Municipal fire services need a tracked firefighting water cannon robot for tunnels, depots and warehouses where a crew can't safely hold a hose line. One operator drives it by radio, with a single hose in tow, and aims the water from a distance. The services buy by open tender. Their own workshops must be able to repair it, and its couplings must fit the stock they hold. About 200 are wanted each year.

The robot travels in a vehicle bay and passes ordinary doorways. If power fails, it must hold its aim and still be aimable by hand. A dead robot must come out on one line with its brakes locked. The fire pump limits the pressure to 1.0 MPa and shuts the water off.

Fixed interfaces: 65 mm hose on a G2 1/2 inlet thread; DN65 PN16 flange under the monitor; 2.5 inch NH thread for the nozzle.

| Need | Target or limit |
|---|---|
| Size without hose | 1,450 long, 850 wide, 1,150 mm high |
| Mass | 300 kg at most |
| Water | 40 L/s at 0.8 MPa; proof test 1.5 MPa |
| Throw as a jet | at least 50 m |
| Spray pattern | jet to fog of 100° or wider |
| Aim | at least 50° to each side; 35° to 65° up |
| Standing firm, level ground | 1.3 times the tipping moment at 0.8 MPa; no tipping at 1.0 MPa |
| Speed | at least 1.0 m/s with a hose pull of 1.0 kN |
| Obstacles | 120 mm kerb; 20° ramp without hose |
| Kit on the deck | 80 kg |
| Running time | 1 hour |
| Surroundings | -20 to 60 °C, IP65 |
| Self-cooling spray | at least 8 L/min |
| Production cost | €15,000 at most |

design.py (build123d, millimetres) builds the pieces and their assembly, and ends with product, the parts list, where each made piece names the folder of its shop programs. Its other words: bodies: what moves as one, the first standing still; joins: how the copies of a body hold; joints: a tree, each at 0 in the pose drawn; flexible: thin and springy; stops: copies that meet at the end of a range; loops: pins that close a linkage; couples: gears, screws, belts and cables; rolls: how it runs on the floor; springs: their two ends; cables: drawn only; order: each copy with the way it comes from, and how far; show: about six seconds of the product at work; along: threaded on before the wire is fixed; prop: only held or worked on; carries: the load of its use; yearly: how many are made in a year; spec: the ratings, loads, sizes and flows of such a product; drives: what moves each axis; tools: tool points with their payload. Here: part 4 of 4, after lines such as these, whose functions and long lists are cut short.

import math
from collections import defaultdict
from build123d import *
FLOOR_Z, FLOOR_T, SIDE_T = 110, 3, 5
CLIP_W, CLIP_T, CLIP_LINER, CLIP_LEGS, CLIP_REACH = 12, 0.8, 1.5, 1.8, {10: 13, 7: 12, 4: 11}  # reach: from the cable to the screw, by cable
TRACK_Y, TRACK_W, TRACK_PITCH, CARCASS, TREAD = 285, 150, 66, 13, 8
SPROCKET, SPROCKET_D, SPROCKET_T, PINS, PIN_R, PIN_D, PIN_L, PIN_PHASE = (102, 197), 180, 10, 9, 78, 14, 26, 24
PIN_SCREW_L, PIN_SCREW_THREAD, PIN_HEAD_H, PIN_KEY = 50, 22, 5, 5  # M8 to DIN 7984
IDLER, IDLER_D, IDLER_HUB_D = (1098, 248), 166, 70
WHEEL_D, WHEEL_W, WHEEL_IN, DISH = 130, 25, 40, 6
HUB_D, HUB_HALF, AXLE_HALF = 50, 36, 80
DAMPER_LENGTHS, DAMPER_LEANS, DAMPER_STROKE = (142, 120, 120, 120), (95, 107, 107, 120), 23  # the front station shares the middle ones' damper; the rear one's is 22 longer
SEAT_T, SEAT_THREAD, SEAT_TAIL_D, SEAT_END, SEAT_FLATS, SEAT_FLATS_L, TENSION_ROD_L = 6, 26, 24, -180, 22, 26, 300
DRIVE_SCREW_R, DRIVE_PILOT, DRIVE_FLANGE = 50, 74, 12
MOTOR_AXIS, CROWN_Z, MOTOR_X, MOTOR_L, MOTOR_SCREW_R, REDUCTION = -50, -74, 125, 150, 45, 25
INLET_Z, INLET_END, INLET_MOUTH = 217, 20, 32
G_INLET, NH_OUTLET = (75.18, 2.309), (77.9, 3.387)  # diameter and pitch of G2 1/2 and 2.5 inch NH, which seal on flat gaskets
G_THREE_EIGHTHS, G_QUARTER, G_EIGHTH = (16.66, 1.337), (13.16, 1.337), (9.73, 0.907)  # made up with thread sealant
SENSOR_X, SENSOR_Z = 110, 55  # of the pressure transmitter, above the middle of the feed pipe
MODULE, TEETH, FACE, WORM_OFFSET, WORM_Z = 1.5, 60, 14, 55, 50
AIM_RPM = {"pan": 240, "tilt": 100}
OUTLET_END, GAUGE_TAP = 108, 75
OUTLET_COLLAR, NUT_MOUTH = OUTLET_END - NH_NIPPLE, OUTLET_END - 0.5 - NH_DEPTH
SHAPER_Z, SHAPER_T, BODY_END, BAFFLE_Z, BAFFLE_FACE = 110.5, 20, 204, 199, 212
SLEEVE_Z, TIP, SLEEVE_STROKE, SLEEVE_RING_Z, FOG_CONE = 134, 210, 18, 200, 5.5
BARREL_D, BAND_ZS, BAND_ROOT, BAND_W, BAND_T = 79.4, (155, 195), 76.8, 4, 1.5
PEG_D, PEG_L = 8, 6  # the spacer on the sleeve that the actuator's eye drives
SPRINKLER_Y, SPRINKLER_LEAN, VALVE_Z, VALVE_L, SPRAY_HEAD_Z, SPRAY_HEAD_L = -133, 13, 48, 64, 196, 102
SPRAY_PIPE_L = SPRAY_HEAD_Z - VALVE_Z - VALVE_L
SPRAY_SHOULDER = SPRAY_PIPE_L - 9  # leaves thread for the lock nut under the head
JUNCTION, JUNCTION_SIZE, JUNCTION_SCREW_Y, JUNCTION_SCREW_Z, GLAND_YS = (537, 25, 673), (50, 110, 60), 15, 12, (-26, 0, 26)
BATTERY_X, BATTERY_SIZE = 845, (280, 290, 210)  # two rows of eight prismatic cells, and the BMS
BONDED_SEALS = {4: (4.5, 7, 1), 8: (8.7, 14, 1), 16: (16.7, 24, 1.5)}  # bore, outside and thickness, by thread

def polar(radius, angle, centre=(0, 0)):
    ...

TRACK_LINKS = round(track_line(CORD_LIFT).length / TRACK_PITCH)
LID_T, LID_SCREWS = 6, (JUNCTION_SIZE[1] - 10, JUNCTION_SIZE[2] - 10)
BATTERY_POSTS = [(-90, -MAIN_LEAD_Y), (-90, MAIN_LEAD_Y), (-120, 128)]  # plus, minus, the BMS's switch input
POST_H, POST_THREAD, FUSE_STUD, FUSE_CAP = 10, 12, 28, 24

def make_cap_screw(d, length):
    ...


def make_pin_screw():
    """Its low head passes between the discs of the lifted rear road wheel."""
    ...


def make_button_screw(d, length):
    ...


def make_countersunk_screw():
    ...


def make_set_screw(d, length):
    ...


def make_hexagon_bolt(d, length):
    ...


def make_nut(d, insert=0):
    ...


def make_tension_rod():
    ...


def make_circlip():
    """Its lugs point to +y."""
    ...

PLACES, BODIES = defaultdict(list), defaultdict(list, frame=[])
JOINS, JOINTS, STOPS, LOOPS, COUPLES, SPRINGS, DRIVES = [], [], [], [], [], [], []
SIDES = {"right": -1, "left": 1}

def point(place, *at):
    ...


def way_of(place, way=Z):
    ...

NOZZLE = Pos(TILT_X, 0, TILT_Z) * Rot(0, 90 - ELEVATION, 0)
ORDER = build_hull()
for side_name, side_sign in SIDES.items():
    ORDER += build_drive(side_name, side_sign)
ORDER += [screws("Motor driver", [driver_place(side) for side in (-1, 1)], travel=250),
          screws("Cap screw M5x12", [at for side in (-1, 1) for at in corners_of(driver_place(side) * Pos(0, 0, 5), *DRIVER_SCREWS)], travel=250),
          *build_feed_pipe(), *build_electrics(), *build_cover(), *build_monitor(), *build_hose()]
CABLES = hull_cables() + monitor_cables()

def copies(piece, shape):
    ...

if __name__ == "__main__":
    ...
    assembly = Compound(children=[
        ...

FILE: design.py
        *copies("Cap screw M5x8", make_cap_screw(5, 8)),  # Cap screw M5x8
        *copies("Cap screw M5x12", make_cap_screw(5, 12)),  # Cap screw M5x12
        *copies("Cap screw M6x20", make_cap_screw(6, 20)),  # Cap screw M6x20
        *copies("Cap screw M8x12 with thread lock", make_cap_screw(8, 12)),  # Cap screw M8x12 with thread lock
        *copies("Cap screw M8x20 with thread lock", make_cap_screw(8, 20)),  # Cap screw M8x20 with thread lock
        *copies("Cap screw M8x30", make_cap_screw(8, 30)),  # Cap screw M8x30
        *copies("Cap screw M8x50", make_pin_screw()),  # Cap screw M8x50
        *copies("Sprocket screw", make_cap_screw(6, 16)),  # Sprocket screw
        *copies("Button screw M4x6", make_button_screw(4, 6)),  # Button screw M4x6
        *copies("Button screw M5x12", make_button_screw(5, 12)),  # Button screw M5x12
        *copies("Button screw M8x16 with thread lock", make_button_screw(8, 16)),  # Button screw M8x16 with thread lock
        *copies("Button screw M10x80", make_button_screw(10, 80)),  # Button screw M10x80
        *copies("Countersunk screw M4x12", make_countersunk_screw()),  # Countersunk screw M4x12
        *copies("Set screw M4x5", make_set_screw(4, 5)),  # Set screw M4x5
        *copies("Limit bolt", make_hexagon_bolt(5, 12)),  # Limit bolt
        *copies("Sprocket bolt with thread lock", make_hexagon_bolt(10, 25)),  # Sprocket bolt with thread lock
        *copies("Flange bolt", make_hexagon_bolt(16, 40)),  # Flange bolt
        *copies("Nut M5", make_nut(5)),  # Nut M5
        *copies("Lock nut M8", make_nut(8, 2.4)),  # Lock nut M8
        *copies("Lock nut M16", make_nut(16, 4.8)),  # Lock nut M16
        *copies("Tension rod", make_tension_rod()),  # Tension rod
        *copies("Tension circlip", make_circlip()),  # Tension circlip
    ])


def thread(male, d, pitch, start, end):
    start, end = ((0, 0, at) if isinstance(at, (int, float)) else at for at in (start, end))
    return {"male": male, "d": d, "pitch": pitch, "from": list(start), "to": list(end)}


def made(name, material, finish, *threads):
    return {name: {"folder": name.lower().replace(" ", "_"), "material": material, "finish": finish, **({"threads": list(threads)} if threads else {})}}


def bought(name, material, finish, grams, *threads):
    return {"bought": name, "material": material, "finish": finish, "grams": grams, **({"threads": list(threads)} if threads else {})}


def standard(name, finish=None):
    return {"bought": name, "finish": finish} if finish else {"bought": name, "material": STAINLESS, "finish": "stainless steel"}


STEEL, STAINLESS, ALUMINIUM, EPDM = "mild steel S235", "stainless steel 304", "aluminium 6061-T6", "rubber EPDM"
FOAM = "foam"  # closed-cell EPDM sponge, soft in the gaskets and firm in the pads
RED, BLACK, ANODISED, ZINC, YELLOW_ZINC = "#dc1512 paint", "#1b1c1d paint", "#1e1e20 anodised aluminium", "zinc steel", "#b3a67a zinc steel"
DAMPER, REAR_DAMPER = (f"hydraulic coil-over damper, {length} mm eye to eye, stroke {DAMPER_STROKE}, with bump stop" for length in DAMPER_LENGTHS[1::-1])
REDUCER = "right-angle planetary-bevel reducer 25:1, 200 N m, hollow keyed output 30, clamp coupling 19"
DRIVE_MOTOR = "brushless servo motor 48 V 1000 W, 3000 rpm, 3.2 N m, with spring brake 4 N m, Hall sensors and encoder"
PAN_MOTOR, TILT_MOTOR = (f"planetary gear motor 24 V {watts} W, {AIM_RPM[axis]} rpm, 1.8 N m, with overload clutch and Hall encoder, keyed shaft 8, IP67, suppressed" for axis, watts in (("pan", 70), ("tilt", 30)))
ACTUATOR = "electric linear actuator 24 V 10 W, 300 N, 5 mm/s, stroke 18, IP67, with end switches"
COUPLING = "fire hose quick coupling 65 mm, 1.6 MPa, G2 1/2 female to hose tail, anodised"
VALVE = "solenoid valve 2/2 for water, G3/8, 1.6 MPa, 24 V 8 W, IP67"
JUNCTION_BOX = "junction box 110 x 60 x 50, IP66, with tapped entries and terminal strip"
GAUGE = "pressure gauge 50, 0 to 25 bar, stainless, angled stem G1/8"
BEACON = "LED warning beacon 24 V 3 W, red, IP65, magnet foot"
STOP_BUTTON = "emergency stop button 16 mm, 26 mm head, twist release, 2 NC, IP65"
SOCKET = "charging socket 21 mm, 2 poles, 30 A, IP68, with cap"
SWITCH = "key switch 19 mm, on-off, 1 NO, 60 V 1 A, IP67"
ANTENNA = "through-hole aerial 2.4 GHz, 3 dBi, M12 stud, IP67, with gasket and coaxial lead"
VENT = "drain and breather vent M12 x 1.5, with one-way valve, membrane and slotted nut"
WORM_BEARINGS = "angular contact ball bearing 71902 AC, 15 x 28 x 7, 25 degrees"  # face to face; each bears 6 kN along the worm at rest, against 2.2 kN at the peak
MAIN_BEARING = "double-row angular contact ball bearing 3815-2RS C3, 75 x 95 x 15, stainless, 19 kN"
HARNESS_CLIP, CHARGING_LEAD_CLIP, LEAD_CLIP = (f"P-clip {d} mm, band {CLIP_W} wide, rubber-lined steel, M5" for d in CLIP_REACH)
JUNCTION_THREADS = [*[thread(False, 12, 1.5, (0, y, side * 30), (0, y, side * 26)) for y in GLAND_YS for side in (-1, 1)], thread(False, 20, 1.5, (0, -55, 0), (0, -51, 0)),
                    *[thread(False, 3, 0.5, *[(x, i * LID_SCREWS[0] / 2, j * LID_SCREWS[1] / 2) for x in (-19, -3)]) for i in (-1, 1) for j in (-1, 1)]]

product = {
    "name": "Tracked firefighting water cannon robot",
    "yearly": 200,
    "pieces": {
        **made("Hull floor", STEEL, BLACK),
        **made("Hull side", STEEL, BLACK),
        **made("Hull rim", STEEL, BLACK),
        **made("Hull boss", STEEL, BLACK),
        **made("Tow plate", STEEL, BLACK),
        **made("Battery frame", STEEL, BLACK),
        **made("Driver pad", STEEL, BLACK),
        **made("Cross bar", STEEL, ZINC),
        **made("Battery pad", FOAM, "black foam"),
        **made("Electronics tray", STEEL, ZINC),
        **made("Cover", STEEL, RED),
        **made("Cover nose", STEEL, RED),
        **made("Cover front", STEEL, RED),
        **made("Cover rear", STEEL, RED),
        **made("Cover rib", STEEL, RED),
        **made("Cover sill", STEEL, RED),
        **made("Clip tab", STEEL, RED),
        **made("Hatch nut", STEEL, RED),
        **made("Rear panel", "aluminium 5052-H32", ANODISED),
        **made("Cover gasket", FOAM, "black foam"),
        **made("Hatch", "phenolic laminate", "black plastic"),
        **made("Hatch gasket", FOAM, "black foam"),
        **made("Side plate", "structural steel S355", BLACK),
        **made("Pivot sleeve", STAINLESS, "stainless steel"),
        **made("Plate stay", STAINLESS, "stainless steel"),
        **made("Damper pin", STAINLESS, "stainless steel"),
        **made("Arm cheek", STEEL, BLACK),
        **made("Arm boss", STEEL, BLACK),
        **made("Wheel hub", STEEL, BLACK),
        **made("Roller hub", STEEL, BLACK),
        **made("Idler hub", STEEL, BLACK, thread(False, 16, 2, (-IDLER_HUB_D / 2, 0, 0), (-18, 0, 0))),
        **made("Axle", "alloy steel 42CrMo4", ZINC, *[thread(True, 12, 1.75, end * (WHEEL_IN + WHEEL_W), end * AXLE_HALF) for end in (-1, 1)]),
        **made("Road wheel", ALUMINIUM, "aluminium"),
        **made("Idler wheel", ALUMINIUM, "aluminium"),
        **made("Return roller", ALUMINIUM, "aluminium"),
        **made("Tension anchor", STEEL, BLACK),
        **made("Tension spring seat", STEEL, BLACK, thread(False, 16, 2, SEAT_T, SEAT_T - SEAT_THREAD)),
        **made("Suspension spring", "spring steel", BLACK),
        **made("Corner spring", "spring steel", BLACK),
        **made("Rear corner spring", "spring steel", BLACK),
        **made("Tension spring", "spring steel", BLACK),
        **made("Sprocket disc", "steel C45", BLACK),
        **made("Sprocket hub", "steel C45", BLACK),
        **made("Outer drive pin", "steel C45", YELLOW_ZINC),
        **made("Inner drive pin", "steel C45", YELLOW_ZINC),
        **made("Output shaft", "alloy steel 42CrMo4", ZINC),
        **made("Large washer", "alloy steel 42CrMo4", ZINC),
        **made("Output housing", ALUMINIUM, ANODISED),
        **made("Inlet nipple", STAINLESS, "stainless steel", thread(True, *G_INLET, 1, INLET_MOUTH)),
        **made("Inlet gasket", EPDM, "black rubber"),
        **made("Inlet nut", STEEL, BLACK, thread(False, *G_INLET, 0, 12)),
        **made("Feed pipe", STAINLESS, "stainless steel"),
        **made("Sensor boss", STAINLESS, "stainless steel", thread(False, *G_QUARTER, SENSOR_Z, SENSOR_Z - 15)),
        **made("Riser pipe", STAINLESS, "stainless steel"),
        **made("Monitor bridge", STAINLESS, "stainless steel"),
        **made("Riser gusset", STAINLESS, "stainless steel"),
        **made("Riser flange", STAINLESS, "stainless steel"),
        **made("Pedestal flange", STAINLESS, RED),
        **made("Pedestal", STAINLESS, RED),
        **made("Swivel spindle", STAINLESS, RED),
        **made("Limit disc", STAINLESS, RED),
        **made("Swivel housing", ALUMINIUM, RED),
        **made("Swivel flange", STAINLESS, RED),
        **made("Switch ring", ALUMINIUM, ANODISED),
        **made("Worm", STAINLESS, "stainless steel"),
        **made("Worm cap", ALUMINIUM, ANODISED),
        **made("Motor adapter", ALUMINIUM, ANODISED),
        **made("Handwheel", ALUMINIUM, ANODISED),
        **made("Neck pipe", STAINLESS, RED),
        **made("Loop pipe", STAINLESS, RED),
        **made("Sprinkler boss", STAINLESS, RED, thread(True, *G_THREE_EIGHTHS, VALVE_Z + 2.5, VALVE_Z + 11)),
        **made("Sprinkler pipe", STAINLESS, "stainless steel", thread(True, *G_THREE_EIGHTHS, -2.5, -11), thread(True, *G_QUARTER, SPRAY_SHOULDER + 2.5, SPRAY_PIPE_L + 11)),
        **made("Sprinkler head", "brass C360", "brass", thread(False, *G_QUARTER, 0, 14)),
        **made("Swirl insert", "brass C360", "brass"),
        **made("Junction bracket", STAINLESS, RED),
        **made("Outlet stub", STAINLESS, RED, thread(True, *NH_OUTLET, OUTLET_COLLAR + 6, OUTLET_END)),
        **made("Nozzle nut", ALUMINIUM, ANODISED, thread(False, *NH_OUTLET, NUT_MOUTH, SHAPER_Z - 7)),
        **made("Nozzle body", ALUMINIUM, ANODISED),
        **made("Thread gasket", EPDM, "black rubber"),
        **made("Stream shaper", ALUMINIUM, ANODISED),
        **made("Baffle stem", STAINLESS, "stainless steel"),
        **made("Baffle", ALUMINIUM, ANODISED),
        **made("Pattern sleeve", ALUMINIUM, ANODISED),
        **made("Nozzle rim", ALUMINIUM, RED),
        **made("Controller board", "FR4", "green plastic"),
        "Track": bought(f"rubber track {TRACK_W} x {TRACK_PITCH} x {TRACK_LINKS}, aramid cord, flame retardant, two rows of drive lugs", "rubber CR", "#2e2e2e rubber", 10500),
        "Damper body": bought(DAMPER, "steel", BLACK, 260, thread(True, 28, 1, 24, 48)),
        "Damper rod": bought(DAMPER, "steel", BLACK, 170),
        "Rear damper body": bought(REAR_DAMPER, "steel", BLACK, 330, thread(True, 28, 1, 24, 70)),
        "Rear damper rod": bought(REAR_DAMPER, "steel", BLACK, 170),
        "Damper collar": bought("spring preload collar M28 x 1 for coil-over damper", "aluminium", ANODISED, 9, thread(False, 28, 1, -4, 3)),
        "Pivot bush": bought("flanged composite bush 20 x 23 x 16.5, flange 30", "bronze", "bronze", 16),
        "Wheel bearing outer ring": {"bought": "BEARING 6004"},
        "Wheel bearing inner ring": {"bought": "BEARING 6004"},
        "Worm bearing outer ring": bought(WORM_BEARINGS, "bearing steel", "ground steel", 10),
        "Worm bearing inner ring": bought(WORM_BEARINGS, "bearing steel", "ground steel", 6),
        "Worm wheel": bought(f"throated worm wheel DIN 3975, module {MODULE}, {TEETH} teeth, one start, right-handed, CuSn12, bored 75 with keyway", "phosphor bronze", "bronze", 345),
        "Worm shim": bought("shim ring DIN 988, 20 x 28 x 0.5", "spring steel", "steel", 1.2),
        "Swivel main bearing outer ring": bought(MAIN_BEARING, "stainless steel 420", "ground steel", 140),
        "Swivel main bearing inner ring": bought(MAIN_BEARING, "stainless steel 420", "ground steel", 90),
        "Output bearing outer ring": bought("ball bearing 6007-2RS C3, 35 x 62 x 14", "bearing steel", "ground steel", 100),
        "Output bearing inner ring": bought("ball bearing 6007-2RS C3, 35 x 62 x 14", "bearing steel", "ground steel", 55),
        "Swivel bearing outer ring": bought("thin section bearing 61815-2RS, 75 x 95 x 10, stainless, 12.5 kN", "stainless steel 420", "ground steel", 90),
        "Swivel bearing inner ring": bought("thin section bearing 61815-2RS, 75 x 95 x 10, stainless, 12.5 kN", "stainless steel 420", "ground steel", 60),
        "Reducer case": bought(REDUCER, "aluminium", "grey paint", 6600, *[thread(False, 8, 1.25, (*polar(DRIVE_SCREW_R, 60 * k), -SIDE_T), (*polar(DRIVE_SCREW_R, 60 * k), -SIDE_T - 16)) for k in range(6)],
                               *[thread(False, 6, 1, *[(x, *polar(MOTOR_SCREW_R, 45 + 90 * k, (0, MOTOR_AXIS))) for x in (MOTOR_X, MOTOR_X - 16)]) for k in range(4)]),
        "Reducer output": bought(REDUCER, "steel", "steel", 940),
        "Reducer input": bought(REDUCER, "steel", "steel", 550),
        "Drive motor stator": bought(DRIVE_MOTOR, "aluminium", BLACK, 2900),
        "Drive motor rotor": bought(DRIVE_MOTOR, "steel", "steel", 1600),
        "Drive brake": bought(DRIVE_MOTOR, "steel", ZINC, 800),
        "Drive encoder": bought(DRIVE_MOTOR, "aluminium", BLACK, 180),
        "Output seal": bought("rotary shaft seal 35 x 52 x 7, type AS, nbr", "rubber", "black rubber", 18),
        "Worm seal": bought("rotary shaft seal 15 x 26 x 7, type A, nbr, with a stainless garter", "rubber", "black rubber", 6),
        "Drive key": bought("parallel key DIN6885 A 8 x 7 x 32, steel C45", "steel C45", "steel", 13),
        "Swivel key": bought("parallel key DIN6885 A 4 x 4 x 20, stainless", STAINLESS, "steel", 2.4),
        "Motor key": bought("parallel key DIN6885 A 3 x 3 x 12, steel C45", "steel C45", "steel", 0.8),
        "Face O-ring": {"bought": "ORING 114x2.5", "material": "rubber NBR"},
        "Dust O-ring": {"bought": "ORING 78x2.5", "material": "rubber NBR"},
        "Water O-ring": {"bought": "ORING 70x2.5", "material": "rubber NBR"},
        "Sleeve O-ring": {"bought": "ORING 75x2.5", "material": "rubber NBR"},
        "Guide band": {**bought(f"piston guide ring for an 80 mm bore, {BAND_W} x {BAND_T}, filled PTFE, scarf cut", "PTFE", "dark grey plastic", 3), "flexible": True},
        "Sleeve spacer": bought(f"round spacer M5 x {PEG_L}, bore 5.3, outside {PEG_D}, stainless", STAINLESS, "stainless steel", 1.3),
        "Pipe bend": bought("butt-weld bend 90 degrees, 70 x 2.5, R 65, stainless 304", STAINLESS, RED, 430),
        "Return bend": bought("butt-weld return bend 180 degrees, 70 x 2.5, R 76, stainless 304", STAINLESS, RED, 1000),
        "Inlet coupling": bought(COUPLING, "aluminium", "brass", 400, thread(False, *G_INLET, 14, INLET_MOUTH - 1)),
        "Hose coupling": {**bought(COUPLING, "aluminium", "#e8901c anodised aluminium", 560), "prop": True},
        "Hose binding": {**bought("crimp ferrule with guard for 65 mm fire hose", "aluminium", "dark grey paint", 150), "prop": True},
        "Fire hose": {**bought("fire hose 65 mm, 1.6 MPa, its end", "rubber EPDM", "#e8e4d8 plastic", 140), "prop": True},
        "Retaining ring": {**bought("plain snap ring circlip for a 75 mm shaft, 2.5 thick, groove 72 x 2.65", "stainless spring steel 301", "stainless steel", 21), "flexible": True},
        "Nozzle nut ring": {**bought("plain snap ring circlip for an 85 mm bore, 2 thick, groove 88.5", "stainless spring steel 301", "stainless steel", 14), "flexible": True},
        "Pan motor": bought(PAN_MOTOR, "aluminium", "#4b4b4f paint", 1650),
        "Pan motor shaft": bought(PAN_MOTOR, STAINLESS, "steel", 17),
        "Tilt motor": bought(TILT_MOTOR, "aluminium", "#4b4b4f paint", 1650),
        "Tilt motor shaft": bought(TILT_MOTOR, STAINLESS, "steel", 17),
        "Proximity switch": bought("inductive proximity limit switch M8 x 1, Sn 2 mm, 24 V, NPN, IP67, with its nut", STAINLESS, "stainless steel", 15, thread(True, 8, 1, 0, 28)),
        "Grease nipple": bought("grease nipple M6, DIN 71412 A, stainless, with cap", STAINLESS, "blue plastic", 3, thread(True, 6, 1, 0, -5.5)),
        "Sprinkler valve": bought(VALVE, STAINLESS, "stainless steel", 280, thread(False, *G_THREE_EIGHTHS, 0, 13), thread(False, *G_THREE_EIGHTHS, VALVE_L, VALVE_L - 13)),
        "Valve coil": bought(VALVE, "PBT-GF30", "black plastic", 260),
        "Sprinkler nut": bought("pipe lock nut G1/4, 17 across flats, 5 high, stainless", STAINLESS, "stainless steel", 5, thread(False, *G_QUARTER, 0, 5)),
        "Cable tie": {**bought("cable tie 3.6 x 140, UV-stabilised nylon, 180 N", "PA6", "black plastic", 0.4), "flexible": True},
        "Junction box": bought(JUNCTION_BOX, "aluminium", "#a9adad paint", 300, *JUNCTION_THREADS),
        "Junction lid": bought(JUNCTION_BOX, "aluminium", "#a9adad paint", 70),
        "Pattern actuator": bought(ACTUATOR, "aluminium", ANODISED, 260),
        "Pattern actuator rod": bought(ACTUATOR, STAINLESS, ANODISED, 50),
        "Pressure gauge": bought(GAUGE, STAINLESS, "chrome", 140, thread(True, *G_EIGHTH, 0, -8)),
        "Gauge dial": bought(GAUGE, "aluminium", "white paint", 4),
        "Battery": bought("battery pack LiFePO4 48 V 60 Ah with BMS protection, switch input and thermistor, steel case", "steel", "#27496d paint", 30000,
                          thread(False, 8, 1.25, *[(*BATTERY_POSTS[0], BATTERY_SIZE[2] + POST_H - depth) for depth in (0, POST_THREAD)])),
        "Motor driver": bought("brushless motor driver 48 V, 30 A, 70 A peak, CAN, with precharge and brake output", "aluminium", ANODISED, 850),
        "Converter": bought("DC-DC converter 48 V to 24 V 15 A, input fused 10 A", "aluminium", "aluminium", 300),
        "Receiver": bought("radio receiver 2.4 GHz, 5 V, serial output, fail-safe, with coaxial socket", "ABS", "black plastic", 45),
        "Isolator": bought("battery isolator switch 48 V 200 A", "PA6-GF30", "red plastic", 190),
        "Contactor": bought("contactor 48 V 150 A, coil 24 V 4 W", "PBT-GF30", "black plastic", 420),
        "Fuse holder": bought("battery terminal fuse holder M8 with cube fuse 100 A 58 V and insulating cap", "PA6-GF30", "red plastic", 80),
        "Negative bar": bought("bus bar 150 A, four studs, insulated base", "PA6-GF30", "black plastic", 110),
        "Branch fuse box": bought("fuse box 58 V with two separate blade fuses 15 A and a negative bus", "PA6-GF30", "black plastic", 70),
        "Aerial": bought(ANTENNA, "ASA", "black plastic", 55, thread(True, 12, 1, 0, -12)),
        "Aerial nut": bought(ANTENNA, "brass", "chrome", 4, thread(False, 12, 1, 0, 4)),
        "Key switch": bought(SWITCH, STAINLESS, "chrome", 55, thread(True, 19, 1, 0, -14)),
        "Key switch nut": bought(SWITCH, STAINLESS, "chrome", 4, thread(False, 19, 1, 0, 4)),
        "Pressure transmitter": bought("pressure transmitter 0 to 25 bar, G1/4 with face seal, 5 V, output 0.5 to 4.5 V", STAINLESS, "stainless steel", 80, thread(True, *G_QUARTER, 0, -12)),
        "Drain vent": bought(VENT, STAINLESS, "stainless steel", 12, thread(True, 12, 1.5, 0, -8)),
        "Drain vent nut": bought(VENT, STAINLESS, "stainless steel", 4, thread(False, 12, 1.5, 0, 4)),
        "Beacon magnet": bought(BEACON, "ferrite magnet", BLACK, 180),
        "Beacon base": bought(BEACON, "ASA", "white plastic", 170),
        "Beacon lens": bought(BEACON, "PC", "#f0140f plastic", 90),
        "Battery meter": bought("battery meter 48 V, snap-in, IP65", "PC", "dark grey plastic", 25),
        "Emergency stop button body": bought(STOP_BUTTON, STAINLESS, "chrome", 22, thread(True, 16, 1, 0, -10)),
        "Emergency stop button head": bought(STOP_BUTTON, "aluminium", RED, 12),
        "Emergency stop button nut": bought(STOP_BUTTON, STAINLESS, "chrome", 3, thread(False, 16, 1, 0, 4)),
        "Charging socket": bought(SOCKET, "PA6-GF30", "#2f62b5 plastic", 22, thread(True, 21, 1, 0, -12)),
        "Charging socket nut": bought(SOCKET, "PA6-GF30", "black plastic", 2, thread(False, 21, 1, 0, 4)),
        "Deck seal": bought("edge sealing profile of soft EPDM sponge for 2 mm sheet, joined to a ring", FOAM, "black foam", 30),
        "Harness grommet": bought("sealing grommet for a 25 mm hole, 10 mm cable, 2 mm panel", EPDM, "black rubber", 5),
        "Beacon grommet": bought("sealing grommet for a 25 mm hole, 4 mm cable, 2 mm panel", EPDM, "black rubber", 5),
        "Blind grommet": bought("blind grommet for a 25 mm hole, 2 mm panel", EPDM, "black rubber", 5),
        "Gland M12": {"bought": "GLAND M12", "finish": "chrome"},  # the two for the limit switches have inserts with two holes
        "Gland M20": bought("brass cable gland M20 x 1.5, cable 7 to 13 mm, IP68", "brass", "chrome", 45, thread(True, 20, 1.5, 0, -8)),
        "Harness clip band": bought(HARNESS_CLIP, "steel", ZINC, 5.4),
        "Harness clip liner": bought(HARNESS_CLIP, EPDM, "black rubber", 1.1),
        "Charging lead clip band": bought(CHARGING_LEAD_CLIP, "steel", ZINC, 4.6),
        "Charging lead clip liner": bought(CHARGING_LEAD_CLIP, EPDM, "black rubber", 0.8),
        "Beacon lead clip band": bought(LEAD_CLIP, "steel", ZINC, 3.9),
        "Beacon lead clip liner": bought(LEAD_CLIP, EPDM, "black rubber", 0.5),
        **{f"Bonded seal M{d}": bought("bonded seal M{}, {} x {} x {}, nitrile".format(d, *BONDED_SEALS[d]), "steel", ZINC, grams)  # ring and lip are one solid, as tightened
           for d, grams in ((4, 0.15), (8, 0.55), (16, 2))},
        "Stop post": bought("hexagon standoff M5 x 10, female-female, 8 across flats, stainless", STAINLESS, "stainless steel", 3, thread(False, 5, 0.8, 0, 10)),
        "Board spacer": bought("round spacer M3 x 10, bore 3.2, outside 6, nylon", "PA6", "white plastic", 0.2),
        "Clinch nut": standard("CLINCH M4", ZINC),
        "Tow eye": bought("eye bolt DIN580 M12, 340 kg, steel C15E, zinc-plated and painted", "forged steel C15E", BLACK, 170, thread(True, 12, 1.75, 0, -20.5)),
        "Wheel nut": bought("flange lock nut M12, DIN 6927, zinc plated", "steel", ZINC, 22, thread(False, 12, 1.75, 0, 12)),
        "Pivot screw": bought("flanged button head screw M10 x 80, 10.9, black zinc, thread lock", "steel", "dark grey paint", 58, thread(True, 10, 1.5, 0, -80)),
        "Damper screw": bought("shoulder screw 10 x 35, M8, ISO 7379, 12.9, zinc flake", "steel", "dark grey paint", 36, thread(True, 8, 1.25, -35, -48)),
        "Cap screw M3x16": standard("ISO4762 M3x16"),
        "Cap screw M4x10": standard("ISO4762 M4x10"),
        "Cap screw M4x12": standard("ISO4762 M4x12"),
        "Cap screw M4x16": standard("ISO4762 M4x16"),
        "Cap screw M4x25": standard("ISO4762 M4x25"),
        "Cap screw M5x8": standard("ISO4762 M5x8"),
        "Cap screw M5x12": standard("ISO4762 M5x12"),
        "Cap screw M6x20": standard("ISO4762 M6x20"),
        "Cap screw M8x12 with thread lock": standard("ISO4762 M8x12"),
        "Cap screw M8x20 with thread lock": standard("ISO4762 M8x20"),
        "Cap screw M8x30": standard("ISO4762 M8x30"),
        "Cap screw M8x50": bought("low head socket cap screw DIN 7984 M8 x 50, 8.8", "steel", YELLOW_ZINC, 22, thread(True, 8, 1.25, PIN_SCREW_THREAD - PIN_SCREW_L, -PIN_SCREW_L)),
        "Sprocket screw": standard("ISO4762 M6x16", "dark grey paint"),
        "Button screw M4x6": standard("ISO7380 M4x6"),
        "Button screw M5x12": standard("ISO7380 M5x12"),
        "Button screw M8x16 with thread lock": standard("ISO7380 M8x16", "dark grey paint"),
        "Button screw M10x80": standard("ISO7380 M10x80", "dark grey paint"),
        "Countersunk screw M4x12": standard("ISO10642 M4x12"),
        "Set screw M4x5": standard("ISO4026 M4x5"),
        "Limit bolt": standard("ISO4017 M5x12", ZINC),
        "Sprocket bolt with thread lock": standard("ISO4017 M10x25", YELLOW_ZINC),
        "Flange bolt": standard("ISO4017 M16x40", YELLOW_ZINC),
        "Nut M5": standard("ISO4032 M5"),
        "Lock nut M8": standard("ISO7040 M8", ZINC),
        "Lock nut M16": standard("ISO7040 M16", ZINC),
        "Tension rod": standard(f"ROD M16x{TENSION_ROD_L}", ZINC),
        "Tension circlip": {**bought("shaft circlip DIN 471 24 x 1.2, groove 22.9 x 1.3", "stainless spring steel 301", "stainless steel", 1.8), "flexible": True},
    },
    "bodies": BODIES,
    "joins": JOINS,
    "joints": JOINTS,
    "stops": STOPS,
    "loops": LOOPS,
    "couples": COUPLES,
    "springs": SPRINGS,
    "drives": DRIVES,
    "tools": [{"on": "Baffle-1", "at": list(point(NOZZLE, 0, 0, BAFFLE_FACE)), "payload_kg": 0}],  # the nozzle carries only its recoil
    "rolls": {"along": [1, 0, 0], "wheels": []},  # no wheel touches the floor: they all run on the tracks
    "cables": CABLES,
    "order": ORDER,
    # The pump sets the pressure and shuts the water off. With or without power, the stop posts keep the jet above 29 degrees, where on level ground the weight outweighs
    # the recoil 1.4 times at the rated 0.8 MPa, and 1.15 times at 1.0 MPa, the top of the working range, to which the pump's relief valve is set.
    # From the pressure transmitter, its inclinometer and the encoders the controller bars any aim with less than 1.5 and, at any pressure, any that would tip the robot at 1.0 MPa; after the stop button the worm holds the last aim.
    "carries": [{"on": ["Nozzle body-1"], "newtons": 1600, "way": list(-way_of(NOZZLE))}, {"on": ["Cover-1"], "newtons": 800}],  # recoil at 40 L/s; payload on the deck
    "show": [{"move": {"roll": 12 * TRACK_PITCH, **{f"{name} sprocket": 12 * 360 / PINS for name in SIDES}}, "seconds": 1, "steady": True},
             {"move": {"pan": 40, "tilt": -16, "pattern": 9}, "seconds": 1.8},
             {"move": {"pan": -25, "tilt": 12, "pattern": SLEEVE_STROKE}, "seconds": 2.8}],
    "spec": {
        "grams": 250000,
        "volts": 48, "watts": 2200, "ip": 65, "run_hours": 1, "use": "vehicle, outdoor, wet", "celsius": [-20, 60],
        "mates": [["Pedestal flange-1", "PCD 145"]],
        "loads": [{"in": "Feed pipe-1", "bar": 15}, {"on": "Tow eye-1", "newtons": 2200, "way": [-1, 0, 0]}],  # the proof test, with the outlet capped; a dead robot dragged against its brakes
        "flows": [{"of": "water", "bar": 8, "in": [-60, 0, INLET_Z], "out": list(point(NOZZLE, 28, 0, BODY_END - 6))}],
    },
}
